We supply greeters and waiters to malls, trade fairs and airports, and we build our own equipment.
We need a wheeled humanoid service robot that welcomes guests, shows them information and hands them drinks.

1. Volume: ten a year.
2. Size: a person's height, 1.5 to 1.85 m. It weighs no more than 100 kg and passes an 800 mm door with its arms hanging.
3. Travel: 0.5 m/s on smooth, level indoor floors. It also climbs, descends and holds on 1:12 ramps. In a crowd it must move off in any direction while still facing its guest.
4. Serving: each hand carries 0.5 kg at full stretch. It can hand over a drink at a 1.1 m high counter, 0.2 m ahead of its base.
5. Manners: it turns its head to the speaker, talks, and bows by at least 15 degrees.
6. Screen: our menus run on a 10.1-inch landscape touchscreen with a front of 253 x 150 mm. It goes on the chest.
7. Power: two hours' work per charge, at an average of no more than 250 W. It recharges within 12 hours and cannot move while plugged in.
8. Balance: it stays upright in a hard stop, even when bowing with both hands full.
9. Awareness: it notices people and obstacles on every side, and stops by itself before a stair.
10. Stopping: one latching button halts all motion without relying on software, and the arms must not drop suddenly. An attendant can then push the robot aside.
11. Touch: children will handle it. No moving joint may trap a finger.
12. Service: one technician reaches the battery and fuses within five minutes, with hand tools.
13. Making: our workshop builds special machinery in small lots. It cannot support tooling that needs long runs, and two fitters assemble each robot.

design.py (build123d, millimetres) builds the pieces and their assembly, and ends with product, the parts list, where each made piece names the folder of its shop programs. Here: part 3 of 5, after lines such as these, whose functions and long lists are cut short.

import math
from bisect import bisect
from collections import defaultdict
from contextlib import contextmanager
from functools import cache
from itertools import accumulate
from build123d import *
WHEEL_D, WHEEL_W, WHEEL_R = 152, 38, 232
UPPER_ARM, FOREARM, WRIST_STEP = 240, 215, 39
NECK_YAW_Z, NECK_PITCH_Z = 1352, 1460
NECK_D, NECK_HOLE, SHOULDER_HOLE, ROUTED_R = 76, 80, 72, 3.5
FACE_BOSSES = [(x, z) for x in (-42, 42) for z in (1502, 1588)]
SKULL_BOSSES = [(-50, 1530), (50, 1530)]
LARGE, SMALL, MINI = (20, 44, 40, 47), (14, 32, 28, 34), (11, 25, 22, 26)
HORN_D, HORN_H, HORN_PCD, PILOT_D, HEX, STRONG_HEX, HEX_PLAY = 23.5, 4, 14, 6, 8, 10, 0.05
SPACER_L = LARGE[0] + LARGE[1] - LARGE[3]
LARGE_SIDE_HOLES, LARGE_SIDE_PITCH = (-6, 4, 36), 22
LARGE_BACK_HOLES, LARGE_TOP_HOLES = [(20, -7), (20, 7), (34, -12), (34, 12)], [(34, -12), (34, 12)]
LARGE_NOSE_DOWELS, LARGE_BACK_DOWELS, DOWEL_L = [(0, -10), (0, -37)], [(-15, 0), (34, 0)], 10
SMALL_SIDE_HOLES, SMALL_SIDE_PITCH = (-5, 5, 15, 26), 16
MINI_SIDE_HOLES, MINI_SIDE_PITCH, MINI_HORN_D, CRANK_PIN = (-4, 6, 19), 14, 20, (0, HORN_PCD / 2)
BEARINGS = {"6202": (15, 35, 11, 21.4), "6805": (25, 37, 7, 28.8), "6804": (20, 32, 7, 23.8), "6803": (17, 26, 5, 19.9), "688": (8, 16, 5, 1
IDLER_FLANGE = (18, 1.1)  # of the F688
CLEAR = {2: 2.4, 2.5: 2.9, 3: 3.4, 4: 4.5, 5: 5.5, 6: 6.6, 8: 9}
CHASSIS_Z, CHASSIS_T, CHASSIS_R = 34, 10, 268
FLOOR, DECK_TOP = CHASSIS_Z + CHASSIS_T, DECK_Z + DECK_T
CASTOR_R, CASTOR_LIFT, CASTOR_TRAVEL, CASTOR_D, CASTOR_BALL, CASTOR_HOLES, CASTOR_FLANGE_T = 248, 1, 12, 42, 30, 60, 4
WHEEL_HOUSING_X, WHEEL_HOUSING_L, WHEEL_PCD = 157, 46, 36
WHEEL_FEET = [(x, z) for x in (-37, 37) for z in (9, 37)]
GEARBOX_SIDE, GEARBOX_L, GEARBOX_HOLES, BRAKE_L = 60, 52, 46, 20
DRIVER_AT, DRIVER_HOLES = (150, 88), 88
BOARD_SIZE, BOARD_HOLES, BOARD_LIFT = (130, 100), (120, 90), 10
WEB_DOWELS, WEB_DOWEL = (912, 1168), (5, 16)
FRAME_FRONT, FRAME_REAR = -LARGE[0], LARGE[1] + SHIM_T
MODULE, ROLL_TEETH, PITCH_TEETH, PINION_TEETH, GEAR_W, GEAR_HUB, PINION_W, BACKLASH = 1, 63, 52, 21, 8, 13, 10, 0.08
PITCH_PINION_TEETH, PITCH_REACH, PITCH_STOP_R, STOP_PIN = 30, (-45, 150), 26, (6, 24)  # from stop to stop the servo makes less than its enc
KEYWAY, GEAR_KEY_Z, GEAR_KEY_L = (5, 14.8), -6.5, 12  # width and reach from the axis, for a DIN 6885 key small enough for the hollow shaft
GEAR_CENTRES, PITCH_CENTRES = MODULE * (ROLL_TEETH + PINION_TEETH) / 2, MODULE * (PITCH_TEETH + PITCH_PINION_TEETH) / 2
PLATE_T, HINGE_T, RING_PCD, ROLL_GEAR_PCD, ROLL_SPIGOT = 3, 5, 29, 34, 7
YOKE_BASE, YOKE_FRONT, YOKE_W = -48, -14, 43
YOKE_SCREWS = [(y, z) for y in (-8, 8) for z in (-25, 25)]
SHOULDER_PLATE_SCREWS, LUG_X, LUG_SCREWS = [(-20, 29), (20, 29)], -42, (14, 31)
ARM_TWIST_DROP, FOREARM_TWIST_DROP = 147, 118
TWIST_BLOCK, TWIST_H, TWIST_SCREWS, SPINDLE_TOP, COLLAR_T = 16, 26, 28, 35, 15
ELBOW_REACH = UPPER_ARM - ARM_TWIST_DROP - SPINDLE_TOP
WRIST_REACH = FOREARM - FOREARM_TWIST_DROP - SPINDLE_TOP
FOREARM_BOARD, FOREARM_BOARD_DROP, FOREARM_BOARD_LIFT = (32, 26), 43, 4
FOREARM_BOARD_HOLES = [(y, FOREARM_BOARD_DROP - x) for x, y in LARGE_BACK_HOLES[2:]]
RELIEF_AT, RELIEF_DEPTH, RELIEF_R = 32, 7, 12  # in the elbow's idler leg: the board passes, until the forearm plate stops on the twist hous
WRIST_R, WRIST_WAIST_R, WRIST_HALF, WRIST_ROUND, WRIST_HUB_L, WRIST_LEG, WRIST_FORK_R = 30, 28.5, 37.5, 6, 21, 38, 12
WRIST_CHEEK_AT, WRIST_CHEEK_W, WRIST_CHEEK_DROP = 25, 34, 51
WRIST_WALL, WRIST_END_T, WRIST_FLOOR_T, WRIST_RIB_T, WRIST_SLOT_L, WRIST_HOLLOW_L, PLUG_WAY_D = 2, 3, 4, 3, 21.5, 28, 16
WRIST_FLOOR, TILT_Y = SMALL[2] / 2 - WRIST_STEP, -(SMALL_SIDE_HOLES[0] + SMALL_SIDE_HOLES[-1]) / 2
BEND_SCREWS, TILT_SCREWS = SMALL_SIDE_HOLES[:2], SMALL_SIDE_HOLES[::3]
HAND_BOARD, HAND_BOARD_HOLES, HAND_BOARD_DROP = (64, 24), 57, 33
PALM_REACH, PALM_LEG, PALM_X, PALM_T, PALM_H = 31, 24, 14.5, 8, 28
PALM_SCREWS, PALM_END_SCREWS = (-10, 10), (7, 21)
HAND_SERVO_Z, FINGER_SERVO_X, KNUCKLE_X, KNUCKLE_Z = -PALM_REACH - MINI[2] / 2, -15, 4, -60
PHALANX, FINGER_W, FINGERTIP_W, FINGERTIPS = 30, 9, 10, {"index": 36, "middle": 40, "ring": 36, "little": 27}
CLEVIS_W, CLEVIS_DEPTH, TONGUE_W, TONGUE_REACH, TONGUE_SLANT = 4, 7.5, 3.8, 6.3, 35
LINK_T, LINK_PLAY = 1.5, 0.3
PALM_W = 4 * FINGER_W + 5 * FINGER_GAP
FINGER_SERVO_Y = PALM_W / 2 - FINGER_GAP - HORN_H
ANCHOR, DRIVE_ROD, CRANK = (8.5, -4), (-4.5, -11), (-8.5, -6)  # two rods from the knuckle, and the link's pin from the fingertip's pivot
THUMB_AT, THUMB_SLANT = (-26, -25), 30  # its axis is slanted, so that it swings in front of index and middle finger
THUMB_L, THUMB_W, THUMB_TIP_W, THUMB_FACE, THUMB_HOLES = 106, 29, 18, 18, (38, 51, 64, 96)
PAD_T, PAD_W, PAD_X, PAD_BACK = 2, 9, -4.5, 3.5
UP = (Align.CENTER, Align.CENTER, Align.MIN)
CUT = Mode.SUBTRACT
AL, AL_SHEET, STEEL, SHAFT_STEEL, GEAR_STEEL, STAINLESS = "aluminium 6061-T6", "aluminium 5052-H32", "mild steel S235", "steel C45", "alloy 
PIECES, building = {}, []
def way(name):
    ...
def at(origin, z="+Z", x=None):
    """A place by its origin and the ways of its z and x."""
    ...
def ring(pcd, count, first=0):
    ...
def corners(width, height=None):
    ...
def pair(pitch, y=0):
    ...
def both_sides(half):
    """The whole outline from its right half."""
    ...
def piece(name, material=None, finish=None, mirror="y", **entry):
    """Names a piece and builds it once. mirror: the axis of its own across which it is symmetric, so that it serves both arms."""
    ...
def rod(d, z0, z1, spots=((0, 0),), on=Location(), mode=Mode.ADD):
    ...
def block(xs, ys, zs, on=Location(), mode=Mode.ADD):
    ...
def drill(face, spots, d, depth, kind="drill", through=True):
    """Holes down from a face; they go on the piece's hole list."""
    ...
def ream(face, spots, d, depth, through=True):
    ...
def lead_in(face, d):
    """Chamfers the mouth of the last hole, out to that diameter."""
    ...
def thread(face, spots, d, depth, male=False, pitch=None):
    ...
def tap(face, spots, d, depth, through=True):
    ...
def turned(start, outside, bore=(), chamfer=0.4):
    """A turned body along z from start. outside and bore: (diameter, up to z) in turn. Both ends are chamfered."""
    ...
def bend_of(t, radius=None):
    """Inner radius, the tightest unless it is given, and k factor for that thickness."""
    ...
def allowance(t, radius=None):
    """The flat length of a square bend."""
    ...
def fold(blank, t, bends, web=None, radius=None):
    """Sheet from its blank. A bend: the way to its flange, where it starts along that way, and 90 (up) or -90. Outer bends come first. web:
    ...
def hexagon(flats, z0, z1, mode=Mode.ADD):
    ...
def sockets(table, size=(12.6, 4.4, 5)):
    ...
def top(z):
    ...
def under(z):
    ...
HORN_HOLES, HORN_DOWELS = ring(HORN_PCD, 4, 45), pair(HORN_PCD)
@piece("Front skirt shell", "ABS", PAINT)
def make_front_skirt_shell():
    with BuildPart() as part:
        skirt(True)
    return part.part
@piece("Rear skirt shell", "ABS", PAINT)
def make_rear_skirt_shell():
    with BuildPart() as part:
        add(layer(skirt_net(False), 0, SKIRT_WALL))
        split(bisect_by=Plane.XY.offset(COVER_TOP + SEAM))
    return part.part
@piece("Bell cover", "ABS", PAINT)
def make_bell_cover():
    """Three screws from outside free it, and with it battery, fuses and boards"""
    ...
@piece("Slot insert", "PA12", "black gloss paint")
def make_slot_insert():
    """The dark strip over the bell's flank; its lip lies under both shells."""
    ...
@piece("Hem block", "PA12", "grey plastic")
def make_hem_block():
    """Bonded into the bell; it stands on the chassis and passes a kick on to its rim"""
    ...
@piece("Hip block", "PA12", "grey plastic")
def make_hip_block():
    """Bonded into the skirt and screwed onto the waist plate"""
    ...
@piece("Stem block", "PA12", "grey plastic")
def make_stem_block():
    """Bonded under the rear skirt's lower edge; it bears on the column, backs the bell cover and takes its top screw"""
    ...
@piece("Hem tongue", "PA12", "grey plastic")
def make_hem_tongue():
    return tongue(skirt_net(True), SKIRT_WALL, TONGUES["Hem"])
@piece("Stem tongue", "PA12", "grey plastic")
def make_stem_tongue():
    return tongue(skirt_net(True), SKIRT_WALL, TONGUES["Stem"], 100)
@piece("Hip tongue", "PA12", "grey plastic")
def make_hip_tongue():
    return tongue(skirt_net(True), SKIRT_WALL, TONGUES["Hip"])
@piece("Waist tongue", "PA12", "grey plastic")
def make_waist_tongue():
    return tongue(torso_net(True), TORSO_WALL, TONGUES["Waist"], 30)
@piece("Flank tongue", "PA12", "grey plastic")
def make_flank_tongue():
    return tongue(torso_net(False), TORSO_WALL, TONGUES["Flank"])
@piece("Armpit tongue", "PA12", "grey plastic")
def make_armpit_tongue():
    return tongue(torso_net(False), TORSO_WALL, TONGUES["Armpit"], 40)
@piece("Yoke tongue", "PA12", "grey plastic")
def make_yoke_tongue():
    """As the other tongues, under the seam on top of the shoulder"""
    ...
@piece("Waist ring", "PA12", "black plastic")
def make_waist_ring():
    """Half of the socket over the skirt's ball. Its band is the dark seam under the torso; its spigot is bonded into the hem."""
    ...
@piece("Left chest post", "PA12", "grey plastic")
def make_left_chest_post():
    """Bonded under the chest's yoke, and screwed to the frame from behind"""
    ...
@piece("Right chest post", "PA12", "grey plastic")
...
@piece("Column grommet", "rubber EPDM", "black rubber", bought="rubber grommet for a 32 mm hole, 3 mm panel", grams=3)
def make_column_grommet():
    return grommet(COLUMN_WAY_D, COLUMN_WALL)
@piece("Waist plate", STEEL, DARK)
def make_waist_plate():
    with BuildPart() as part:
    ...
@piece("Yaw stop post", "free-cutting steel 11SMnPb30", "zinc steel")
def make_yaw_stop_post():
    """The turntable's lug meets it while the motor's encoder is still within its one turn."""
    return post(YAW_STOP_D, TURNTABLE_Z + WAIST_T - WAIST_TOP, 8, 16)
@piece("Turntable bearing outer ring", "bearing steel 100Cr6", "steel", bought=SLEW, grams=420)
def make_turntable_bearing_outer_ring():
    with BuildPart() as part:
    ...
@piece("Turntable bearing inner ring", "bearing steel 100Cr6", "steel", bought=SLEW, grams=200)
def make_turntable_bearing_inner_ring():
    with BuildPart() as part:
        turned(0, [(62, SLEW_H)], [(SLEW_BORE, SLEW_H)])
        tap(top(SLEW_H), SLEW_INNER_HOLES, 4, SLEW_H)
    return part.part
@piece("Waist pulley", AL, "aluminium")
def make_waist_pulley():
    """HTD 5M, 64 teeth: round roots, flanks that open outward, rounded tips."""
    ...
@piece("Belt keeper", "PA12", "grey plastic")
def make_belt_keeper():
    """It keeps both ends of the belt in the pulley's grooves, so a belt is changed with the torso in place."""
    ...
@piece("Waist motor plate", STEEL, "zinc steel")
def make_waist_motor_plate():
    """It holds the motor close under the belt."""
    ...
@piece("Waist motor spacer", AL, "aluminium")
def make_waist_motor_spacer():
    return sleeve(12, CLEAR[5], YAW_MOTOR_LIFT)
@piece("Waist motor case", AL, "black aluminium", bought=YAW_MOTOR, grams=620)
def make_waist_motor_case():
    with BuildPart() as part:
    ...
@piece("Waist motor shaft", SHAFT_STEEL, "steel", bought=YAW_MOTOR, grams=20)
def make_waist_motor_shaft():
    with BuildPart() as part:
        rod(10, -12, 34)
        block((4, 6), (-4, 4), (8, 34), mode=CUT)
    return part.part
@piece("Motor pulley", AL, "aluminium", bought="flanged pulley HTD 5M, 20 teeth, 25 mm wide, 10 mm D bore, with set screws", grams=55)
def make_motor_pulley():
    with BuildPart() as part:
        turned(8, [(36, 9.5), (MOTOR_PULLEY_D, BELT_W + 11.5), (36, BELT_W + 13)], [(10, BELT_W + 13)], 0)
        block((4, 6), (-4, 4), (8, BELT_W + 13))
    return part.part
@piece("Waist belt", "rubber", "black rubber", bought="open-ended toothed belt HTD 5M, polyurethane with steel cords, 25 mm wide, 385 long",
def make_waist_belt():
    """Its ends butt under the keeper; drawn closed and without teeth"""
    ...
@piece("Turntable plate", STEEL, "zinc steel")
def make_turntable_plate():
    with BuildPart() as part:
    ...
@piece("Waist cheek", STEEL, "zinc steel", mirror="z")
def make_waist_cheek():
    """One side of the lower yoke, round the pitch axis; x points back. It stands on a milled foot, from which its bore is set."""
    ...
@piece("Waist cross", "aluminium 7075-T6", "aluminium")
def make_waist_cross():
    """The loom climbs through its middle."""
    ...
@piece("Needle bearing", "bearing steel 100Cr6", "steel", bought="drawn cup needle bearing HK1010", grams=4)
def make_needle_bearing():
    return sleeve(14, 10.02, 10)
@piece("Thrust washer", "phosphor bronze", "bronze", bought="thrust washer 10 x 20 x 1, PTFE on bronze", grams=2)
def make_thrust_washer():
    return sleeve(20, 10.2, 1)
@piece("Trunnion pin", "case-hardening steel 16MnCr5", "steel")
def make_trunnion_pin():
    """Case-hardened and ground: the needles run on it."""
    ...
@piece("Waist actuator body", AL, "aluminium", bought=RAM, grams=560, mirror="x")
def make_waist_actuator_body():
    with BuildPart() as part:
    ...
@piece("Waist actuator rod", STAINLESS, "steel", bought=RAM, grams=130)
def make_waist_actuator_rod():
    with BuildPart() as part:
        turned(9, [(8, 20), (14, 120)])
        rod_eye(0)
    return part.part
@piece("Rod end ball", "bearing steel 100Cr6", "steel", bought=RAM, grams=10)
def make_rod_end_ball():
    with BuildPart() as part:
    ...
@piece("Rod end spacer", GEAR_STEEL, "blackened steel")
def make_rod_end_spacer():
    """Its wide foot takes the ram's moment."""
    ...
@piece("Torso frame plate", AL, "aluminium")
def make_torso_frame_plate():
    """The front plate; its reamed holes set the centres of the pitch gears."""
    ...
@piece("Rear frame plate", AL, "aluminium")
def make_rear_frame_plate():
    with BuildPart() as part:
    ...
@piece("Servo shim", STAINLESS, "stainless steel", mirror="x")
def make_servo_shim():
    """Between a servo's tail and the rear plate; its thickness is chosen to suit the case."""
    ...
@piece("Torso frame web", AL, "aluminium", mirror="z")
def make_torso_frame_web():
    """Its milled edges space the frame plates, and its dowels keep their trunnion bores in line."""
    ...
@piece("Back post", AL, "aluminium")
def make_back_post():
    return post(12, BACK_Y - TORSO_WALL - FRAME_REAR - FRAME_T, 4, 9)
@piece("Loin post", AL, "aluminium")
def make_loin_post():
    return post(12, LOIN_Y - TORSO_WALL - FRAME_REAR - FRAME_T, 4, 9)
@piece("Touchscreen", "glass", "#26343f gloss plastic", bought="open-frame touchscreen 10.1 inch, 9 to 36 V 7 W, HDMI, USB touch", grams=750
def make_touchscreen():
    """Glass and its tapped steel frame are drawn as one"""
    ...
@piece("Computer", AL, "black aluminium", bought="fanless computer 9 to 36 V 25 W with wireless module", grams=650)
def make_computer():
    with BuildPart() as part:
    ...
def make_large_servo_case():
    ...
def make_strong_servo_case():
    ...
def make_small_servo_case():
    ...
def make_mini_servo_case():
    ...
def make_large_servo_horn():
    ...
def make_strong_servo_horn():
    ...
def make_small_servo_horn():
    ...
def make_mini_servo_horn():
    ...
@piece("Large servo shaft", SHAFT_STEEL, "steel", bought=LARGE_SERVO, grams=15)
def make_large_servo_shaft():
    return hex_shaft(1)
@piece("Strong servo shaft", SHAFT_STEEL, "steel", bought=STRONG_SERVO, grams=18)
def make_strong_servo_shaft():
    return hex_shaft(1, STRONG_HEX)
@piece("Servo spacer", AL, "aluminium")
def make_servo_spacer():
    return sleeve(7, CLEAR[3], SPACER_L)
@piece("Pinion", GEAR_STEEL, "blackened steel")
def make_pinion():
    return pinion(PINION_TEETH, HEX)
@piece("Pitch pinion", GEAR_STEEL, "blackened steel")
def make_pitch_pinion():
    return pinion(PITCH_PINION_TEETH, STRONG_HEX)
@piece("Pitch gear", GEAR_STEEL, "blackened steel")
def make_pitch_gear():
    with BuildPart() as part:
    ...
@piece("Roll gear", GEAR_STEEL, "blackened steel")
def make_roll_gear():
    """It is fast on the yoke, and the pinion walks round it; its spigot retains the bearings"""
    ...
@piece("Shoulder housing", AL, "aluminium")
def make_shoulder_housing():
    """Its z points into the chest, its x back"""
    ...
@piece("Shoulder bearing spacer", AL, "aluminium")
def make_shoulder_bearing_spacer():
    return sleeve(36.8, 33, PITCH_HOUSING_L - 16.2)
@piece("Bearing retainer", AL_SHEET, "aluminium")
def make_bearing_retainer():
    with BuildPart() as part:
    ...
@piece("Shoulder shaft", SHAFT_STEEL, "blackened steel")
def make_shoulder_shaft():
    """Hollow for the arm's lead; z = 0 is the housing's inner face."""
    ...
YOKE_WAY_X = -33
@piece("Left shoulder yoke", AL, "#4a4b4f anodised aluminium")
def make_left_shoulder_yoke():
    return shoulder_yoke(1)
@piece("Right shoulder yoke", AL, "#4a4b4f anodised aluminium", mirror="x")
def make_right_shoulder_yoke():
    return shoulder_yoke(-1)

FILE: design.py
def shoulder_yoke(hand):
    """Round the roll axis; z points back, y up, and x * hand toward the chest. The roll servo stops against its chin and its stem."""
    base = -YOKE_BASE
    with BuildPart() as part:
        with BuildSketch() as outline:
            Polygon((0, 0), (0, -18), (base - 16, -18), (base - 16, -31), (base, -31), (base, 35), (-26, 35), (-26, 23), (-15, 12), align=None)
            Circle(21)
            fillet(outline.vertices().filter_by(lambda v: -20 < v.Y < 20), 5.5)
            fillet(outline.vertices().filter_by(lambda v: abs(v.Y) > 30), 2)
            if hand < 0:
                mirror(about=Plane.YZ, mode=Mode.REPLACE)
        extrude(amount=YOKE_W, dir=(0, 0, 1))
        bearing_seat("6803", YOKE_W, YOKE_W - 2, 2)
        tap(top(YOKE_W), ring(ROLL_GEAR_PCD, 6, 30), 3, 7.5, through=False)
        tap(at((0, 0, 0), "-Z", "-X"), SHOULDER_PLATE_SCREWS, 4, 8.5, through=False)
        tap(at((0, 0, 0), "-Z", "-X"), [(hand * LUG_X, y) for y in LUG_SCREWS], 3, 5, through=False)
        foot = at((hand * base, 0, -YOKE_FRONT), (hand, 0, 0), "+Z")
        tap(foot, YOKE_SCREWS, 4, 9.5, through=False)
        drill(foot, [(0, 0)], 14, base + YOKE_WAY_X, through=False)  # way for the lead
        drill(at((-hand * YOKE_WAY_X, 35, -YOKE_FRONT), "+Y"), [(0, 0)], 16, 43, through=False)
    return part.part


@piece("Roll bearing spacer", AL, "aluminium")
def make_roll_bearing_spacer():
    return sleeve(25.8, 23, YOKE_W - 15)


@piece("Roll axle", "aluminium 7075-T6", "aluminium")
def make_roll_axle():
    """z = 0 lies on the front plate."""
    length = LARGE[0] + LARGE[1]
    with BuildPart() as part:
        turned(-PLATE_T, [(ROLL_SPIGOT - 0.02, 0), (36, 5.5), (19.5, 8), (17, length)])
        tap(under(0), ring(RING_PCD, 8, 22.5), 3, 5.5)
        tap(top(length), [(0, 0)], 6, 12, through=False)
    return part.part


@piece("Roll axle sleeve", AL, "aluminium")
def make_roll_axle_sleeve():
    return sleeve(19.8, 17.1, 17.8)


@piece("Roll pinion guard", "PA12", "black plastic")
def make_roll_pinion_guard():
    """It sits on the servo's spacers and keeps fingers out of the mesh"""
    with BuildPart() as part:
        with BuildSketch():
            with Locations((13, 0)):
                RectangleRounded(54, 36, 3)
            Circle(MODULE * PINION_TEETH / 2 + 2.5, mode=CUT)
            with Locations((-GEAR_CENTRES, 0)):
                Circle(MODULE * ROLL_TEETH / 2 + 2.5, mode=CUT)
            with Locations((22, 0)):
                RectangleRounded(12, 28, 3, mode=CUT)
            with Locations(*LARGE_TOP_HOLES):
                Circle(3.65, mode=CUT)
        extrude(amount=SPACER_L - 0.3)
    return part.part


SHOULDER_TAB = 46


@piece("Left shoulder plate", AL_SHEET, "aluminium")
def make_left_shoulder_plate():
    return shoulder_plate(1)


@piece("Right shoulder plate", AL_SHEET, "aluminium", mirror="x")
def make_right_shoulder_plate():
    return shoulder_plate(-1)


def shoulder_plate(hand):
    """Its tab carries the lead, and the arm cover when that is on."""
    end = SHOULDER_TAB + allowance(PLATE_T) + 22
    with BuildPart() as part:
        with BuildSketch(mode=Mode.PRIVATE) as blank:
            Polygon(*both_sides([(33, 10), (26, 36), (12, SHOULDER_TAB - 4), (12, end)]), align=None)
            fillet(blank.vertices().filter_by(lambda v: v.Y > 20), 4)
            Circle(35)
            Circle(19, mode=CUT)
            Polygon((0, 0), (-24, -19), (-25, -40), (40, -40), (40, 20), (21, 20), align=None, mode=CUT)  # the roll servo swings here
            if hand < 0:
                mirror(about=Plane.YZ, mode=Mode.REPLACE)
            with Locations(*SHOULDER_PLATE_SCREWS, (0, end - 7)):
                Circle(CLEAR[4] / 2, mode=CUT)
        fold(blank.sketch, PLATE_T, [("+Y", SHOULDER_TAB, -90)])
    return part.part


@piece("Shoulder lug", AL_SHEET, "aluminium", mirror="x")
def make_shoulder_lug():
    """It shields the lead where that leaves the yoke."""
    with BuildPart() as part:
        with BuildSketch() as outline:
            Polygon(*both_sides([(5.5, 8), (5.5, 34), (10, 39), (10, 54), (3, 63)]), align=None)
            Polygon(*both_sides([(6, 42), (0, 58)]), align=None, mode=CUT)
            fillet(outline.vertices(), 1.6)
            with Locations(*[(0, y) for y in LUG_SCREWS]):
                Circle(CLEAR[3] / 2, mode=CUT)
        extrude(amount=2)
    return part.part


# ================================================================ arms

ROLL_SERVO_DOWELS = [(y, -GEAR_CENTRES - x) for x, y in LARGE_BACK_DOWELS]


@piece("Upper-arm plate", AL, "aluminium", mirror="x")
def make_upper_arm_plate():
    end = -ARM_TWIST_DROP - TWIST_BLOCK + 0.5
    with BuildPart() as part:
        with BuildSketch() as outline:
            Polygon(*both_sides([(20, end), (20, -70), (15, -60), (15, 0)]), align=None)
            Circle(30)
            fillet(outline.vertices().filter_by(lambda v: end + 1 < v.Y < -5), 10)
            fillet(outline.vertices().group_by(Axis.Y)[0], 2)
            with Locations(*ring(RING_PCD, 8, 22.5), *[(y, -GEAR_CENTRES - x) for x, y in LARGE_BACK_HOLES], *pair(TWIST_SCREWS, -ARM_TWIST_DROP - TWIST_BLOCK / 2)):
                Circle(CLEAR[3] / 2, mode=CUT)
            with Locations((0, LARGE[3] / 2 - ARM_TWIST_DROP)):
                with GridLocations(12, 9, 2, 4):
                    Circle(CLEAR[3] / 2, mode=CUT)
            with Locations((0, -40)):
                SlotOverall(16, 3, rotation=90, mode=CUT)
            with Locations((0, -91)):
                RectangleRounded(13, 10, 1.5, mode=CUT)
        extrude(amount=PLATE_T)
        ream(top(PLATE_T), [(0, 0)], ROLL_SPIGOT, PLATE_T)  # axle and dowels set the centres of the roll gears
        ream(top(PLATE_T), ROLL_SERVO_DOWELS, 2.98, PLATE_T)
    return part.part


def twist_housing(front, rear, flange):
    """A block between two plates under the servo, whose face is z = 0; x points back."""
    with BuildPart() as part:
        with BuildSketch():
            with Locations(((rear - front) / 2, 0)):
                RectangleRounded(front + rear, LARGE[2], 2)
        extrude(amount=-TWIST_BLOCK)
        with BuildSketch(top(-TWIST_BLOCK)) as outline:
            Circle(flange / 2)
            if rear > flange / 2 > front:
                with Locations((rear / 2, 0)):
                    RectangleRounded(rear, LARGE[2], 2)
                fillet(outline.vertices().filter_by(lambda v: 0 < v.X < flange / 2), 7)
        extrude(amount=TWIST_BLOCK - TWIST_H)
        bearing_seat("6804", 0, TWIST_H - 4, 4)
        for x, side in ((-front, "-X"), (rear, "+X")):
            tap(at((x, 0, -TWIST_BLOCK / 2), side), pair(TWIST_SCREWS), 3, 7, through=False)
    return part.part


@piece("Upper-arm twist housing", AL, "aluminium")
def make_upper_arm_twist_housing():
    return twist_housing(LARGE[0], LARGE[1], 66)


@piece("Forearm twist housing", AL, "aluminium")
def make_forearm_twist_housing():
    return twist_housing(LARGE[2] / 2, LARGE[2] / 2, 80)


@piece("Neck housing", AL, "aluminium")
def make_neck_housing():
    return twist_housing(LARGE[0], FRAME_REAR, 39)


@piece("Twist bearing spacer", AL, "aluminium")
def make_twist_bearing_spacer():
    return sleeve(31.8, 28, 3.9)


@piece("Twist spindle", "aluminium 7075-T6", "aluminium")
def make_twist_spindle():
    """Four screws draw bracket and spindle onto the horn; in the upper arm, dowels carry the torque"""
    with BuildPart() as part:
        turned(HORN_H - 2.5, [(PILOT_D - 0.1, HORN_H), (20, TWIST_H - 4), (23.5, TWIST_H + 1), (32, SPINDLE_TOP), (PILOT_D - 0.1, SPINDLE_TOP + 2.5)])
        drill(top(SPINDLE_TOP), HORN_HOLES, CLEAR[3], SPINDLE_TOP - HORN_H)
        for end in (top(SPINDLE_TOP), under(HORN_H)):
            ream(end, HORN_DOWELS, 2.98, DOWEL_L / 2, through=False)
    return part.part


def fork(size, reach, leg, holes, t=PLATE_T, hub=0, end=12, web=None, radius=None, relieved=False):
    """A U round a servo, its web on z = 0: the leg on +x is screwed to the horn, the other holds the idler bearing."""
    inside, (radius, _) = size[3] / 2 + HORN_H + hub, bend_of(t, radius)
    start = inside - radius
    axis = start + allowance(t, radius) + reach - t - radius
    with BuildPart() as part:
        with BuildSketch(mode=Mode.PRIVATE) as blank:
            RectangleRounded(2 * (axis + end), leg, end - 0.5)
            if relieved:
                with Locations(*[(RELIEF_AT - axis, side * (leg / 2 - RELIEF_DEPTH + RELIEF_R)) for side in (-1, 1)]):
                    Circle(RELIEF_R, mode=CUT)
                fillet(blank.vertices().filter_by(lambda v: abs(v.X + axis - RELIEF_AT) < RELIEF_R and abs(v.Y) > leg / 2 - 1), 2)
        fold(blank.sketch, t, [("+X", start, 90), ("-X", start, 90)], web, radius)
        for d, spots in holes:
            drill(under(0), spots, d, t)
        drill(at((inside + t, 0, reach), "+X"), HORN_HOLES, CLEAR[3], t)
        ream(at((-inside - t, 0, reach), "-X"), [(0, 0)], BEARINGS["688"][1] - 0.01, t)  # N7
        lead_in(at((-inside - t, 0, reach), "-X"), BEARINGS["688"][1] + 0.6)
        if size == LARGE:
            ream(under(0), turn(90, HORN_DOWELS), 3, t)
            ream(at((inside + t, 0, reach), "+X", "+Z"), HORN_DOWELS, 2.98, t)
    return part.part


idler_length = lambda t: HORN_H + t + IDLER_FLANGE[1]
ON_SPINDLE = [(CLEAR[3], HORN_HOLES), (PILOT_D + 0.1, [(0, 0)])]


@piece("Hinge bracket", AL_SHEET, "aluminium")
def make_hinge_bracket():
    """For both elbows and the neck."""
    return fork(LARGE, ELBOW_REACH, 30, ON_SPINDLE, HINGE_T, relieved=True)


@piece("Wrist bracket", AL_SHEET, "aluminium")
def make_wrist_bracket():
    return fork(SMALL, WRIST_REACH, WRIST_LEG, ON_SPINDLE, hub=WRIST_HUB_L, end=WRIST_LEG / 2, radius=WRIST_FORK_R)


def idler_bush(t):
    """For a leg so thick."""
    length = idler_length(t)
    with BuildPart() as part:
        turned(0, [(10.4, length - BEARINGS["688"][2]), (8, length - 0.1)], chamfer=0.3)
        drill(top(length - 0.1), [(0, 0)], 4.2, length)
    return part.part


@piece("Idler bush", STAINLESS, "steel")
def make_idler_bush():
    return idler_bush(PLATE_T)


@piece("Long idler bush", STAINLESS, "steel")
def make_long_idler_bush():
    return idler_bush(HINGE_T)


FIN_T = 2


@piece("Elbow fin", AL_SHEET, "aluminium")
def make_elbow_fin():
    """A bracket for the arm cover, on the right elbow; it goes under the horn's screws, x pointing back and y down."""
    start = 11
    root = start + allowance(FIN_T) + 4
    with BuildPart() as part:
        with BuildSketch(mode=Mode.PRIVATE) as blank:
            Polygon((-10, 11), (-10, -10), (4, -14), (4, -42), (root, -42), (root + 22, 17), (root + 2, 11), align=None)
            fillet(blank.vertices(), 2)
            with Locations(*HORN_HOLES):
                Circle(CLEAR[3] / 2, mode=CUT)
        fold(blank.sketch, FIN_T, [("+X", start, 90)])
    return part.part


PAD_HOLES = corners(10, SMALL_SIDE_PITCH)


@piece("Forearm plate", AL_SHEET, "aluminium", mirror="x")
def make_forearm_plate():
    """From the elbow axis down; its wide head is bent over the elbow servo."""
    start, end = LARGE[0] - 2, -FOREARM_TWIST_DROP - TWIST_BLOCK + 0.5
    with BuildPart() as part:
        with BuildSketch(mode=Mode.PRIVATE) as blank:
            Polygon(*both_sides([(20, end), (20, -58), (17, -52), (17, -16), (26.5, -13), (26.5, start + allowance(PLATE_T) + 9)]), align=None)
            fillet(blank.vertices(), 2)
            columns = (-LARGE_SIDE_PITCH / 2, 0, LARGE_SIDE_PITCH / 2)
            with Locations(*[(x, -y) for x in columns for y in LARGE_SIDE_HOLES[:2]], *pair(TWIST_SCREWS, -FOREARM_TWIST_DROP - TWIST_BLOCK / 2), *pair(12, -57)):
                Circle(CLEAR[3] / 2, mode=CUT)
            with Locations((0, SMALL[3] / 2 - FOREARM_TWIST_DROP)):
                with Locations(*PAD_HOLES, *pair(10)):
                    Circle(CLEAR[3] / 2, mode=CUT)
            with Locations(*[(x, -y) for x in columns for y in (21, LARGE_SIDE_HOLES[2] + 3)]):
                SlotOverall(10, CLEAR[3], rotation=90, mode=CUT)
            with Locations((0, -70)):
                RectangleRounded(13, 10, 1.5, mode=CUT)
            with Locations(*pair(40, 2)):
                RectangleRounded(7, 11, 1.5, mode=CUT)
        fold(blank.sketch, PLATE_T, [("+Y", start, -90)])
    return part.part


@piece("Forearm board", "FR4", "green plastic", mirror="x")
def make_forearm_board():
    """Its fuse guards the thin leads and small plugs of wrist and hand"""
    return board(FOREARM_BOARD, FOREARM_BOARD_HOLES)


@piece("Short board spacer", "PA6", "white plastic", bought="nylon spacer 6 x 3.2 x 4", grams=0.1)
def make_short_board_spacer():
    return sleeve(6, 3.2, FOREARM_BOARD_LIFT)


@piece("Servo pad", "acetal (POM)", "black plastic", mirror="x")
def make_servo_pad():
    with BuildPart() as part:
        with BuildSketch():
            RectangleRounded(24, 30, 3)
        extrude(amount=(LARGE[2] - SMALL[2]) / 2)
        drill(top((LARGE[2] - SMALL[2]) / 2), PAD_HOLES, CLEAR[3], (LARGE[2] - SMALL[2]) / 2)
    return part.part


@piece("Wrist hub", AL, "aluminium")
def make_wrist_hub():
    """One carries the bend servo's horn out to the fork, the other its idler"""
    with BuildPart() as part:
        turned(0, [(HORN_D, WRIST_HUB_L)])
        drill(top(WRIST_HUB_L), [(0, 0)], 4.2, WRIST_HUB_L)
        drill(top(WRIST_HUB_L), HORN_HOLES, CLEAR[3], WRIST_HUB_L)
    return part.part

def wrist_drum(hand):
    """Half of the drum, from the parting along z, with y up. The rib for the bend servo lies on the palm's side."""
    inside, rib, palm = WRIST_WAIST_R - WRIST_WALL, SMALL[2] / 2, "+X" if hand > 0 else "-X"
    beyond = lambda x: Plane((hand * x, 0, 0), z_dir=way(palm))
    with BuildPart() as part:
        with BuildSketch(top(WRIST_CHEEK_AT)) as end:
            Circle(WRIST_R)
            RectangleRounded(WRIST_CHEEK_W, WRIST_CHEEK_DROP, 12, align=(Align.CENTER, Align.MAX))
            fillet(end.vertices().filter_by(lambda v: -WRIST_R < v.Y < -WRIST_R / 2), 7)
        extrude(amount=WRIST_HALF - WRIST_CHEEK_AT)
        fillet(part.edges().group_by(Axis.Z)[-1], WRIST_ROUND)
        with BuildSketch() as waist:
            Circle(WRIST_WAIST_R)
            split(bisect_by=Plane.ZX.offset(WRIST_FLOOR))
        extrude(amount=WRIST_CHEEK_AT)
        with BuildSketch() as pocket:
            Circle(inside)
            split(bisect_by=Plane.ZX.offset(WRIST_FLOOR + WRIST_FLOOR_T))
            split(bisect_by=beyond(rib), keep=Keep.BOTTOM)
            fillet(pocket.vertices().filter_by(lambda v: abs(v.Y) > 1), 4.2)
        extrude(amount=WRIST_HALF - WRIST_END_T, mode=CUT)
        with BuildSketch() as slot:
            with Locations((-hand / 4, WRIST_FLOOR + WRIST_FLOOR_T)):
                RectangleRounded(SMALL[2] + 0.5, 2 * WRIST_R, 3.1, align=(Align.CENTER, Align.MIN))
        extrude(amount=WRIST_SLOT_L, mode=CUT)
        with BuildSketch() as hollow:
            Circle(inside)
            split(bisect_by=beyond(rib + WRIST_RIB_T))
            fillet(hollow.vertices().filter_by(lambda v: abs(v.Y) > 1), 3.1)
        extrude(amount=WRIST_HOLLOW_L, mode=CUT)
        building[-1].outlines = [sketch.sketch.wire() for sketch in (waist, end, pocket, slot, hollow)]
        rod(HORN_D + 1, WRIST_HALF - WRIST_END_T, WRIST_HALF, mode=CUT)
        rod(PLUG_WAY_D, WRIST_CHEEK_AT, WRIST_HALF, [(0, -WRIST_STEP)], mode=CUT)
        screws = [(hand * y, SMALL_SIDE_PITCH / 2) for y in BEND_SCREWS]
        flank = lambda x: at((hand * x, 0, 0), palm, (0, hand, 0))
        drill(flank(WRIST_WAIST_R), screws, 6.5, 5)
        drill(flank(rib + WRIST_RIB_T), screws, CLEAR[3], WRIST_RIB_T)
        tap(flank(WRIST_CHEEK_W / 2), [(-hand * HAND_BOARD_DROP, HAND_BOARD_HOLES / 2)], 3, 8, through=False)
        drill(at((0, WRIST_FLOOR, 0), "-Y"), pair(SMALL_SIDE_PITCH, TILT_SCREWS[1] + TILT_Y), CLEAR[3], WRIST_FLOOR_T)
    return part.part


@piece("Wrist drum left half", AL, "polished aluminium", mirror="x")
def make_wrist_drum_left_half():
    return wrist_drum(-1)


@piece("Wrist drum right half", AL, "polished aluminium", mirror="x")
def make_wrist_drum_right_half():
    return wrist_drum(1)


@piece("Hand board", "FR4", "green plastic", mirror="x")
def make_hand_board():
    return board(HAND_BOARD, pair(HAND_BOARD_HOLES))


# ================================================================ hands

FINGER_FINISH, PAD_FINISH = "#8e948f anodised aluminium", "#858b86 rubber"
PIN_TIGHT, PIN_FREE, LINK_ROD_D, LINK_ROD_L, DRIVE_ROD_D, DRIVE_ROD_L = 2.98, 3.05, 5, PALM_W + 2 * PLATE_T, 4, 40
FINGER_SERVO = (FINGER_SERVO_X - KNUCKLE_X, HAND_SERVO_Z - KNUCKLE_Z)  # from the knuckle
PUSH_START = (FINGER_SERVO[0], FINGER_SERVO[1] - CRANK_PIN[1])
PUSH_END = (DRIVE_ROD[0] - PUSH_START[0], DRIVE_ROD[1] - PUSH_START[1])
LINK_END = (CRANK[0] - ANCHOR[0], CRANK[1] - PHALANX - ANCHOR[1])
FINGER_SERVO_PLACE = at((FINGER_SERVO_X, FINGER_SERVO_Y, HAND_SERVO_Z), "+Y")
THUMB_SERVO_PLACE = Pos(*THUMB_AT, HAND_SERVO_Z) * Rot(0, 0, -THUMB_SLANT) * at((0, -MINI[3] / 2, 0), "-Y", "-X")
HAND_SERVO_SCREWS = [tuple((place * Pos(MINI_SIDE_HOLES[column], 0, (row * MINI_SIDE_PITCH - MINI[3]) / 2)).position)[:2] for place, holes in
                     ((FINGER_SERVO_PLACE, ((1, -1), (1, 1), (2, -1), (2, 1))), (THUMB_SERVO_PLACE, ((0, -1), (0, 1), (2, 1)))) for column, row in holes]


def palm_bracket(hand):
    """Its web carries the palm, the finger servo and, on a wing, the thumb's servo"""
    with BuildSketch() as web:
        Polygon((16, 22), (-16, 22), (-16, -15), (-51, -15), (-51, -25), (-24, -41), (-13, -22), (16, -22), align=None)
        fillet(web.vertices(), 2.5)
        if hand < 0:
            mirror(about=Plane.XZ, mode=Mode.REPLACE)
    screws = HAND_SERVO_SCREWS + [(PALM_X, y) for y in PALM_SCREWS]
    return fork(SMALL, PALM_REACH, PALM_LEG, [(CLEAR[3], [(x, -hand * y) for x, y in screws])], web=web.sketch)


@piece("Left palm bracket", AL_SHEET, "aluminium")
def make_left_palm_bracket():
    return palm_bracket(1)


@piece("Right palm bracket", AL_SHEET, "aluminium")
def make_right_palm_bracket():
    return palm_bracket(-1)


@piece("Palm block", AL, FINGER_FINISH, mirror="x")
def make_palm_block():
    """The back of the hand, hanging from y = 0; the knuckle plates are screwed on its ends."""
    with BuildPart() as part:
        block((-PALM_W / 2, PALM_W / 2), (-PALM_H, 0), (-PALM_T / 2, PALM_T / 2))
        tap(at((0, 0, 0), "+Y"), [(y, 0) for y in PALM_SCREWS], 3, 7, through=False)
        for side in (-1, 1):
            tap(at((side * PALM_W / 2, 0, 0), (side, 0, 0)), [(-drop, 0) for drop in PALM_END_SCREWS], 3, 7, through=False)
    return part.part


KNUCKLE_TOP = -PALM_REACH - KNUCKLE_Z
KNUCKLE_SCREWS = [(PALM_X - KNUCKLE_X, KNUCKLE_TOP - drop) for drop in PALM_END_SCREWS]


def knuckle_plate(front_edge, hole):
    """It carries the rod of the knuckles, at the origin, and that of the links."""
    back = PALM_X + PALM_T / 2 - KNUCKLE_X
    with BuildPart() as part:
        with BuildSketch() as outline:
            Polygon((back, -11), (back, KNUCKLE_TOP - 0.5), (front_edge[0][0], KNUCKLE_TOP - 0.5), *front_edge, align=None)
            fillet(outline.vertices(), 4)
            with Locations(*KNUCKLE_SCREWS):
                Circle(CLEAR[3] / 2, mode=CUT)
        extrude(amount=PLATE_T)
        ream(top(PLATE_T), [(0, 0), ANCHOR], hole, PLATE_T)
    return part.part


@piece("Front knuckle plate", AL, FINGER_FINISH, mirror="z")
def make_front_knuckle_plate():
    return knuckle_plate([(-6, -4)], LINK_ROD_D - 0.02)


@piece("Rear knuckle plate", AL, FINGER_FINISH, mirror="z")
def make_rear_knuckle_plate():
    """It keeps the push link on the drive rod."""
    return knuckle_plate([(-15, -4), (-7, -11)], LINK_ROD_D + 0.05)


@piece("Link rod", "stainless steel 420", "steel")
def make_link_rod():
    with BuildPart() as part:
        rod(LINK_ROD_D, 0, LINK_ROD_L)
    return part.part


@piece("Phalanx", AL, FINGER_FINISH, mirror="z")
def make_phalanx():
    """From the knuckle, at the origin, down to the clevis for the fingertip."""
    with BuildPart() as part:
        with BuildSketch() as outline:
            Polygon((5.5, 5.5), (-4.5, 5.5), (-9, DRIVE_ROD[1]), (-4.5, -PHALANX - 5), (5.5, -PHALANX - 5), align=None)
            fillet(outline.vertices(), 4.5)
        extrude(amount=FINGER_W)
        block((-10, 10), (-2 * PHALANX, CLEVIS_DEPTH - PHALANX), ((FINGER_W - CLEVIS_W) / 2, (FINGER_W + CLEVIS_W) / 2), mode=CUT)
        for spot, d in (((0, 0), LINK_ROD_D + 0.05), (DRIVE_ROD, DRIVE_ROD_D - 0.02), ((0, -PHALANX), PIN_TIGHT)):
            ream(top(FINGER_W), [spot], d, FINGER_W)
    return part.part


def fingertip(length):
    """Its tongue turns in the clevis, at the origin, and has a heel for the link's pin."""
    step = (FINGERTIP_W - TONGUE_W) / 2
    with BuildPart() as part:
        with BuildSketch() as outline:
            Polygon((5, 4.5), (-5, 4.5), (-14.5, -7), (PAD_X, -12), (PAD_X, -length), (3, -length), (5, -length / 2), align=None)
            fillet(outline.vertices(), PAD_BACK)
        extrude(amount=FINGERTIP_W)
        for z in (0, FINGERTIP_W - step):
            block((-20, 20), (-TONGUE_REACH, 20), (z, z + step), Rot(0, 0, TONGUE_SLANT), CUT)
        ream(top(FINGERTIP_W - step), [(0, 0)], PIN_FREE, TONGUE_W)
        ream(top(FINGERTIP_W - step), [CRANK], PIN_TIGHT, TONGUE_W)
    return part.part


@piece("Fingertip", AL, FINGER_FINISH, mirror="z")
def make_fingertip():
    return fingertip(FINGERTIPS["index"])


@piece("Middle fingertip", AL, FINGER_FINISH, mirror="z")
def make_middle_fingertip():
    return fingertip(FINGERTIPS["middle"])


@piece("Little fingertip", AL, FINGER_FINISH, mirror="z")
def make_little_fingertip():
    return fingertip(FINGERTIPS["little"])


def finger_pad(length):
    """Bonded on the fingertip, from its end up along x"""
    with BuildPart() as part:
        with BuildSketch():
            RectangleRounded(length, PAD_W, 2, align=(Align.MIN, Align.CENTER))
        extrude(amount=PAD_T)
    return part.part


@piece("Finger pad", "rubber NBR", PAD_FINISH)
def make_finger_pad():
    return finger_pad(18)


@piece("Little finger pad", "rubber NBR", PAD_FINISH)
def make_little_finger_pad():
    return finger_pad(9)


def link(end, bow, holes):
    """A flat link from the origin, bowed to its left."""
    tip = Vector(end)
    with BuildPart() as part:
        with BuildSketch():
            SlotArc(Edge.make_three_point_arc((0, 0), tip / 2 + way("+Z").cross(tip).normalized() * bow, tip), 5) if bow else SlotCenterPoint(tip / 2, tip, 6)
            for spot, d in zip(((0, 0), end), holes):
                with Locations(spot):
                    Circle(round(d) / 2 + 2)
        extrude(amount=LINK_T)
        for spot, d in zip(((0, 0), end), holes):
            ream(top(LINK_T), [spot], d, LINK_T)
    return part.part


@piece("Finger link", STAINLESS, "stainless steel", mirror="z")
def make_finger_link():
    """From the rod behind the knuckle, round the drive rod, to the fingertip's heel: it curls the tip as the finger closes"""
    return link(LINK_END, 3.5, (LINK_ROD_D + 0.05, PIN_FREE))


@piece("Push link", STAINLESS, "stainless steel", mirror="z")
def make_push_link():
    """From the shoulder screw in the finger servo's horn to the drive rod"""
    return link(PUSH_END, 0, [DRIVE_ROD_D + 0.05] * 2)


THUMB_BLADE = THUMB_W - 2 * PLATE_T
THUMB_EDGE = [(THUMB_BLADE, -MINI_HORN_D / 2), (THUMB_BLADE, 20), (THUMB_TIP_W + 1, THUMB_L), (1, THUMB_L)]  # across the blade from its bend, and down from the axis
THUMB_PIERCING = [(THUMB_TIP_W / 2 + 1, y) for y in THUMB_HOLES]


def thumb(hand):
    """An angle: its rib lies on the servo's horn, and its pierced blade faces the fingers."""
    root, start, rib = MINI_HORN_D / 2, THUMB_FACE - 2 * PLATE_T, 76
    blade = lambda spots: [(-start - allowance(PLATE_T) - x, y) for x, y in spots]
    with BuildPart() as part:
        with BuildSketch(mode=Mode.PRIVATE) as blank:
            Polygon((0, -root), (root - 1, 0), (6 - start, rib), *blade([(1, rib), *THUMB_EDGE[::-1]]), align=None)
            fillet(blank.vertices().filter_by(lambda v: v.Y > rib + 1 or v.X < -THUMB_W), 8)
            Circle(root + 1.5)
            with Locations(*HORN_HOLES):
                Circle(CLEAR[3] / 2, mode=CUT)
            with Locations(*blade(THUMB_PIERCING)):
                Circle(3, mode=CUT)
            if hand < 0:
                mirror(about=Plane.YZ, mode=Mode.REPLACE)
        fold(blank.sketch, PLATE_T, [("-X" if hand > 0 else "+X", start, -90)])
    return part.part


@piece("Left thumb", AL_SHEET, FINGER_FINISH)
def make_left_thumb():
    return thumb(1)


@piece("Right thumb", AL_SHEET, FINGER_FINISH, mirror="x")
def make_right_thumb():
    return thumb(-1)


@piece("Thumb pad", "rubber NBR", PAD_FINISH, mirror="z")
def make_thumb_pad():
    """Bonded on the blade, and pierced like it."""
    with BuildPart() as part:
        with BuildSketch() as outline:
            Polygon(*THUMB_EDGE, (1, -MINI_HORN_D / 2), align=None)
            fillet(outline.vertices(), 8)
            offset(amount=-0.5)
            with Locations(*THUMB_PIERCING):
                Circle(3, mode=CUT)
        extrude(amount=PAD_T)
    return part.part


# ================================================================ neck and head

COLLAR_SLOT = (28, 12, 56)  # radius, width, degrees to each side


@piece("Neck collar", AL, "polished aluminium")
def make_neck_collar():
    """The head's leads stand still in its slot while it turns."""
    r, width, angle = COLLAR_SLOT
    with BuildPart() as part:
        turned(-16, [(NECK_D, COLLAR_T)], [(NECK_D - 5, 0), (PILOT_D, COLLAR_T)])
        with BuildSketch():
            SlotArc(Edge.make_circle(r, start_angle=270 - angle, end_angle=270 + angle), width)
        extrude(amount=COLLAR_T, mode=CUT)
        drill(top(COLLAR_T), HORN_HOLES, CLEAR[3], COLLAR_T)
    return part.part


CAMERA_Z, CAMERA_HOLES, SPEAKER_Z, SPEAKER_HOLES, SPEAKER_EAR = 1550, 45, 1476, 54, 18
SPEAKER_SCREWS = pair(SPEAKER_HOLES, SPEAKER_Z + SPEAKER_EAR)  # either side of the neck servo


@piece("Head frame plate", AL, "black anodised aluminium")
def make_head_frame_plate():
    """y is the height above the floor"""
    with BuildPart() as part:
        with BuildSketch() as outline:
            Polygon(*both_sides([(26, 1444), (26, 1486), (50, 1492), (60, 1525), (60, 1570), (46, 1597)]), align=None)
            fillet(outline.vertices(), 4)
            with Locations((0, 1522), (0, 1576)):
                RectangleRounded(44, 22, 6, mode=CUT)
            with Locations(*FACE_BOSSES, *pair(CAMERA_HOLES, CAMERA_Z), *[s for x in LARGE_SIDE_HOLES[::2] for s in pair(LARGE_SIDE_PITCH, NECK_PITCH_Z + x)]):
                Circle(CLEAR[3] / 2, mode=CUT)
        extrude(amount=PLATE_T)
        tap(top(PLATE_T), SKULL_BOSSES + SPEAKER_SCREWS, 3, PLATE_T)
    return part.part


@piece("Depth camera", AL, "black aluminium", bought="stereo depth camera with microphone array, 5 V 2 W, USB", grams=75)
def make_depth_camera():
    with BuildPart() as part:
        with BuildSketch():
            SlotOverall(90, 25)
        extrude(amount=24)
        rod(10, 23, 24, [(-28, 0), (0, 0), (28, 0)], mode=CUT)
        tap(under(0), pair(CAMERA_HOLES), 3, 7)
        sockets({"usb": ((26, -12.5, 8), "-Y", "+X")}, (6.8, 4.6, 3.5))
    return part.part


@piece("Speaker", "ABS", "black plastic", bought="boxed speaker 8 ohm 3 W", grams=30)
def make_speaker():
    with BuildPart() as part:
        block((-32, 32), (2, SPEAKER_EAR + 5), (0, 5))
        block((-21, 21), (12, SPEAKER_EAR + 5), (0, 5), mode=CUT)
        block((-17, 17), (-22, 12), (0, 18))
        rod(28, 16, 18, [(0, -5)], mode=CUT)
        rod(CLEAR[3], 0, 6, pair(SPEAKER_HOLES, SPEAKER_EAR), mode=CUT)
        sockets({"in": ((-8, 12, 9), "+Y", "+X")}, (6.4, 5, 5))
    return part.part


# ================================================================ standard parts

# Standard, and head diameter and height by size
SCREWS = {"Cap screw": ("ISO4762", {3: (5.5, 3), 4: (7, 4), 5: (8.5, 5), 6: (10, 6), 8: (13, 8)}),
          "Button screw": ("ISO7380", {3: (5.7, 1.65), 4: (7.6, 2.2), 6: (10.5, 3.3)}),
          "Dry screw": ("ISO7380", {3: (5.7, 1.65), 4: (7.6, 2.2), 5: (9.5, 2.75)}),
          "Skirt screw": ("ISO4017", {5: (8, 3.5)}),
          "Screen screw": ("ISO7380", {3: (5.7, 1.65)}),
          "Tapping screw": ("TAPPING", {2.2: (4.2, 1.8)})}
LOCKED = ("Cap screw", "Button screw")  # with medium thread lock; the others lie by ABS, which it would crack


@cache
def screw(kind, d, length):
    standard, heads = SCREWS[kind]
    head, height = heads[d]
    size = f"{'' if standard == 'TAPPING' else 'M'}{d}x{length}"

    @piece(f"{kind} {size}" + ", thread lock" * (kind in LOCKED), finish="stainless steel" if kind == "Screen screw" else "blackened steel", bought=f"{standard} {size}")
    def make_screw():
        with BuildPart() as part:
            rod(d, -length, 0)
            if kind == "Cap screw":
                rod(head, 0, height)
                hexagon(0.8 * d, 0.45 * height, height, CUT)
            elif kind == "Skirt screw":
                hexagon(head, 0, height)
            else:
                rod(head, 0, height / 4)
                with Locations(top(height / 4)):
                    Cone(head / 2, 0.28 * head, height * 3 / 4, align=UP)
                hexagon(0.62 * d, 0.45 * height, height, CUT)
        return part.part
    return make_screw


@cache
def bearing_rings(number):
    bore, d, width, inner = BEARINGS[number]

    def make_ring(outside, inside):
        with BuildPart() as part:
            turned(0, [(outside, width)], [(inside, width)], 0.3)
        return part.part
    return [piece(f"Bearing {number} {which} ring", bought=f"BEARING {number}")(lambda sizes=sizes: make_ring(*sizes))
            for which, sizes in (("outer", (d, inner + 0.05)), ("inner", (inner, bore)))]


IDLER = "flanged ball bearing F688ZZ, 8 x 16 x 5"


@piece("Bearing F688 outer ring", "bearing steel 100Cr6", "steel", bought=IDLER, grams=3)
def make_idler_outer_ring():
    _, d, width, inner = BEARINGS["688"]
    with BuildPart() as part:
        turned(0, [(d, width - IDLER_FLANGE[1]), (IDLER_FLANGE[0], width)], [(inner + 0.05, width)], 0.2)
    return part.part


@piece("Bearing F688 inner ring", "bearing steel 100Cr6", "steel", bought=IDLER, grams=1)
def make_idler_inner_ring():
    bore, _, width, inner = BEARINGS["688"]
    return sleeve(inner, bore, width)


@piece("Fitted screw", GEAR_STEEL, "blackened steel", bought="shoulder screw ISO 7379 6 x 10, M5, with thread lock", grams=6)
def make_fitted_screw():
    with BuildPart() as part:
        turned(-19.5, [(5, -10), (5.99, 0), (10, 4.5)])
        hexagon(3, 2, 4.5, CUT)
        thread(top(-10), [(0, 0)], 5, 9.5, male=True)
    return part.part


@piece("Crank screw", GEAR_STEEL, "blackened steel", bought="hardened shoulder screw 4 x 2, M3, with thread lock", grams=1)
def make_crank_screw():
    with BuildPart() as part:
        turned(-4, [(3, 0), (3.99, 2), (6, 5)], chamfer=0.2)
        hexagon(2, 3, 5, CUT)
        thread(top(0), [(0, 0)], 3, 4, male=True)
    return part.part


def circlip(d, outside, t):
    with BuildPart() as part:
        turned(0, [(outside, t)], [(d, t)], 0)
        block((-outside, 0), (-1, 1), (0, t), mode=CUT)
    return part.part


@piece("Circlip 15", "spring steel", "blackened steel", bought="circlip DIN 471 15 x 1", grams=1, flexible=True)
def make_circlip_15():
    return circlip(14.3, 19, 1)


@piece("Circlip 25", "spring steel", "blackened steel", bought="circlip DIN 471 25 x 1.2", grams=2, flexible=True)
def make_circlip_25():
    return circlip(23.9, 30, 1.2)


def key(width, length):
    with BuildPart() as part:
        with BuildSketch():
            SlotOverall(length, width)
        extrude(amount=width)
    return part.part


@piece("Axle key", SHAFT_STEEL, "steel", bought="parallel key DIN 6885 A 4 x 4 x 16", grams=2)
def make_axle_key():
    return key(4, 16)


@piece("Gear key", SHAFT_STEEL, "steel", bought="parallel key DIN 6885 A 5 x 5 x 12", grams=2)
def make_gear_key():
    return key(KEYWAY[0], GEAR_KEY_L)


@piece("Wide washer M4", STEEL, "zinc steel", bought="washer ISO 7093 M4, 4.3 x 12 x 1", grams=1)
def make_wide_washer():
    return sleeve(12, 4.3, 1)

@piece("Washer M4", bought="ISO7089 M4")
def make_washer_m4():
    return sleeve(9, 4.3, 0.8)


@piece("Washer M5", bought="ISO7089 M5")
def make_washer_m5():
    return sleeve(10, 5.3, 1)


def dowel(length, d=3):
    with BuildPart() as part:
        turned(0, [(d, length)], chamfer=d / 10)
    return part.part


@piece("Servo dowel", bought=f"ISO2338 3x{DOWEL_L}")
def make_servo_dowel():
    return dowel(DOWEL_L)


@piece("Cheek dowel", bought="ISO2338 4x12")
def make_cheek_dowel():
    return dowel(12, 4)


@piece("Frame dowel", bought=f"ISO2338 {WEB_DOWEL[0]}x{WEB_DOWEL[1]}")
def make_frame_dowel():
    return dowel(*WEB_DOWEL[::-1])


@piece("Stop pin", "bearing steel 100Cr6", "steel", bought="hardened dowel pin ISO 8734, 6 x 24", grams=5)
def make_stop_pin():
    return dowel(*STOP_PIN[::-1])


@piece("Drive rod", bought=f"ISO2338 {DRIVE_ROD_D}x{DRIVE_ROD_L}")
def make_drive_rod():
    return dowel(DRIVE_ROD_L, DRIVE_ROD_D)


@piece("Link pin", bought="ISO2338 3x8")
def make_link_pin():
    return dowel(8)


def insert(d, length):
    with BuildPart() as part:
        turned(-length, [(d + 1, 0)], [(d, 0)], 0)
    return part.part


@piece("Insert M3", bought="INSERT M3x6")
def make_insert_m3():
    return insert(3, 6)


@piece("Insert M4", bought="INSERT M4x8")
def make_insert_m4():
    return insert(4, 8)


@piece("Insert M5", bought="INSERT M5x10")
def make_insert_m5():
    return insert(5, 10)


# ================================================================ putting it together

COPIES, PLACED, BODIES = defaultdict(list), {}, defaultdict(list)
JOINS, JOINTS, STOPS, LOOPS, COUPLES, DRIVES, TOOLS, WHEELS, HARNESSES = [], [], [], [], [], [], [], [], []
ORDER, ARMS = [], {}
benches = [ORDER]


class Frame:
    """A place on one of the robot's bodies. A mirrored frame lays out the right side in the left side's sizes."""

    def __init__(self, body, place=Location(), root=Location(), mirrored=False):
        self.body, self.place, self.root, self.mirrored = body, place, root, mirrored

    def __mul__(self, place):
        return Frame(self.body, self.place * place, self.root, self.mirrored)

    def on(self, body):
        return Frame(body, self.place, self.root, self.mirrored)

    def side(self, name):
        return Frame(self.body, Location(), self.root * self.place, name == "right")

    def point(self, x=0, y=0, z=0):
        p = (self.place * Pos(x, y, z)).position
        return (self.root * Pos(-p.X if self.mirrored else p.X, p.Y, p.Z)).position

    def way(self, name):
        return self.point(*way(name)) - self.point()

    def copy(self, make):
        origin, x, z = self.point(), self.way("+X"), self.way("+Z")
        if self.mirrored and make.mirror == "x":
            x = -x
        if self.mirrored and make.mirror == "z":
            origin, z = self.point(0, 0, make().bounding_box().size.Z), -z
        COPIES[make.name].append(Location(Plane(origin, x, z)))
        name = f"{make.name}-{len(COPIES[make.name])}"
        PLACED[name] = self
        BODIES[self.body].append(name)
        return name

    def step(self, names, side="+Z", travel=80):
        """side: the way that they come from, or their moves from here outward."""
        benches[-1].append({"put": list(names), **({"path": [self.way(move) for move in side]} if isinstance(side, list) else {"from": self.way(side), "travel": travel})})
        return names

    def fit(self, make, side="+Z", travel=80, **joined):
        """Puts one copy here, from that side; press=, glue= or weld= names what it is joined to."""
        name = self.step([self.copy(make)], side, travel)[0]
        JOINS.extend([name, other, how] for how, other in joined.items())
        return name

    def fit_all(self, make, spots, travel=30):
        return self.step([(self * Pos(*spot)).copy(make) for spot in spots], "+Z", travel)

    def screws(self, spots, d, length, kind="Cap screw"):
        return self.fit_all(screw(kind, d, length), spots, length + 2)

    def buttons(self, spots, d=3, length=8):
        return self.screws(spots, d, length, "Button screw")

    @contextmanager
    def group(self, name, side="+Z", travel=120):
        """What is built on the bench first, and then comes from that side."""
        benches.append([])
        yield
        steps = benches.pop()
        benches[-1].append({"group": name, "steps": steps})
        self.step([f"@{name}"], side, travel)

    def hinge(self, name, body, axis, reach=None, pose=0):
        """The frame of the body that turns here; reach counts from the straight pose."""
        JOINTS.append({"name": name, "type": "hinge", "on": self.body, "moves": body, "at": self.point(), "axis": self.way(axis) * (-1 if self.mirrored else 1),
                       **({"range": [end - pose for end in reach]} if reach else {})})
        return (self * Location((0, 0, 0), tuple(way(axis)), pose)).on(body)


CENTRE = [(0, 0)]
LARGE_DRIVE, SMALL_DRIVE, MINI_DRIVE, SHOULDER_DRIVE, WAIST_DRIVE = (4, 12), (1.5, 4.5), (0.6, 1.8), (11.2, 30), (65, 70)  # rated and peak N m
FINGER_DRIVE = (0.85, 2.5)  # the mini servo's crank turns at least 1.6 times as far as the fingers
STRONG_DRIVE = (6.8, 12)  # the peak is its current limit
SERVOS = {SMALL_DRIVE: (make_small_servo_case, make_small_servo_horn), LARGE_DRIVE: (make_large_servo_case, make_large_servo_horn),
          STRONG_DRIVE: (make_strong_servo_case, make_strong_servo_horn), MINI_DRIVE: (make_mini_servo_case, make_mini_servo_horn)}


def drive(joint, by, torque, speed, **more):
    DRIVES.append({"joint": joint, "by": list(by), "rated": torque[0], "peak": torque[1], "speed": speed, **more})


def fit_bearing(frame, number, housing, shaft_body):
    outer, inner = bearing_rings(number)
    rings = frame.step([frame.copy(outer), frame.on(shaft_body).copy(inner)])
    JOINS.append([rings[0], housing, "press"])
    return rings[1]


def fit_bearing_pair(lip, number, spacer, housing, shaft_body, fit_shaft):
    """Two bearings with a spacer between them, from the lip of their seat up. The shaft goes into the first while a sleeve can still back its inner ring."""
    width = BEARINGS[number][2]
    first = fit_bearing(lip, number, housing, shaft_body)
    shaft = fit_shaft()
    (lip * top(width)).fit(spacer)
    press(shaft, [first, fit_bearing(lip * top(width + spacer().bounding_box().size.Z), number, housing, shaft_body)])
    return shaft


def press(shaft, others):
    JOINS.extend([shaft, other, "press"] for other in others)


def fit_on_spacers(frame, make, thickness=1.6, holes=BOARD_HOLES):
    frame.fit_all(make_board_spacer, corners(*holes))
    (frame * top(BOARD_LIFT)).fit(make)
    (frame * top(BOARD_LIFT + thickness)).buttons(corners(*holes), 3, 16)


def fit_dowels(face, spots, into, sunk_by=DOWEL_L / 2):
    press(into, (face * top(-sunk_by)).fit_all(make_servo_dowel, spots))


def fit_in_panel(face, make, thickness):
    face.fit(make)
    (face * under(-thickness)).fit(make_panel_nut, travel=40)


def build_wheel(base, number, angle):
    name = f"omni wheel {number}"
    module = base * Rot(0, 0, angle)
    fixed = module * at((WHEEL_HOUSING_X, 0, WHEEL_D / 2), "+X", "+Z")
    wheel, rotor = fixed.hinge(name, name, "+Z"), fixed.hinge(f"{name} rotor", f"{name} rotor", "+Z")
    seat = module * at((WHEEL_HOUSING_X + WHEEL_HOUSING_L, 0, WHEEL_D / 2), "-X", "-Y")
    motor, hub = top(-GEARBOX_L - BRAKE_L), WHEEL_R - WHEEL_W / 2 - WHEEL_HOUSING_X
    with module.group(f"{name} module"):
        fit_bearing_pair(seat * top(2), "6202", make_wheel_bearing_spacer, seat.fit(make_wheel_housing), name, lambda: wheel.fit(make_wheel_axle))
        (wheel * top(4)).fit(make_circlip_15, "-Z")
        (wheel * at((3.5, 0, -10), "+X", "+Z")).fit(make_axle_key)
        _, carrier, sun = fixed.step([fixed.copy(make_wheel_gearbox_case), wheel.copy(make_wheel_gearbox_carrier), rotor.copy(make_wheel_gearbox_sun)], "-Z")
        (fixed * top(WHEEL_HOUSING_L)).screws(corners(GEARBOX_HOLES), 5, 55)
        with fixed.group(f"{name} motor and brake", "-Z"):
            by = fixed.step([(fixed * motor).copy(make_wheel_motor_stator), (rotor * motor).copy(make_wheel_motor_rotor)])
            fixed.step([(fixed * top(-GEARBOX_L)).copy(make_wheel_brake), (rotor * top(-GEARBOX_L)).copy(make_wheel_brake_hub)])
        (fixed * motor * under(-10)).screws(corners(GEARBOX_HOLES), 5, 40)
        WHEELS.append([name, (wheel * top(hub)).fit(make_omni_wheel)])
        (wheel * top(hub + 8)).screws(ring(WHEEL_PCD, 4, 45), 5, 16)
    (module * under(CHASSIS_Z)).screws([(WHEEL_HOUSING_X + z, x) for x, z in WHEEL_FEET], 6, 20)
    (module * Pos(*DRIVER_AT, FLOOR)).fit(make_wheel_driver)
    (module * Pos(*DRIVER_AT, FLOOR + 3)).buttons(pair(DRIVER_HOLES), 4, 10)
    COUPLES.append({"follows": f"{name} rotor", "drive": name, "ratio": 20, "between": [sun, carrier], "unit": True})
    drive(name, by, (7, 18), 480, brake=True)
    wire_wheel(module, number)


def fit_castor(seat, name):
    unit = seat.step([seat.copy(make_anti_tip_castor), seat.on(name).copy(make_castor_plunger)], "-Z")
    (seat * under(-CASTOR_FLANGE_T)).buttons(pair(CASTOR_HOLES), 6, 12)
    JOINTS.append({"name": name, "type": "slide", "on": seat.body, "moves": name, "at": seat.point(), "axis": (0, 0, 1), "range": [0, CASTOR_TRAVEL]})
    STOPS.extend({"joint": name, "at": end, "between": unit} for end in (0, CASTOR_TRAVEL))
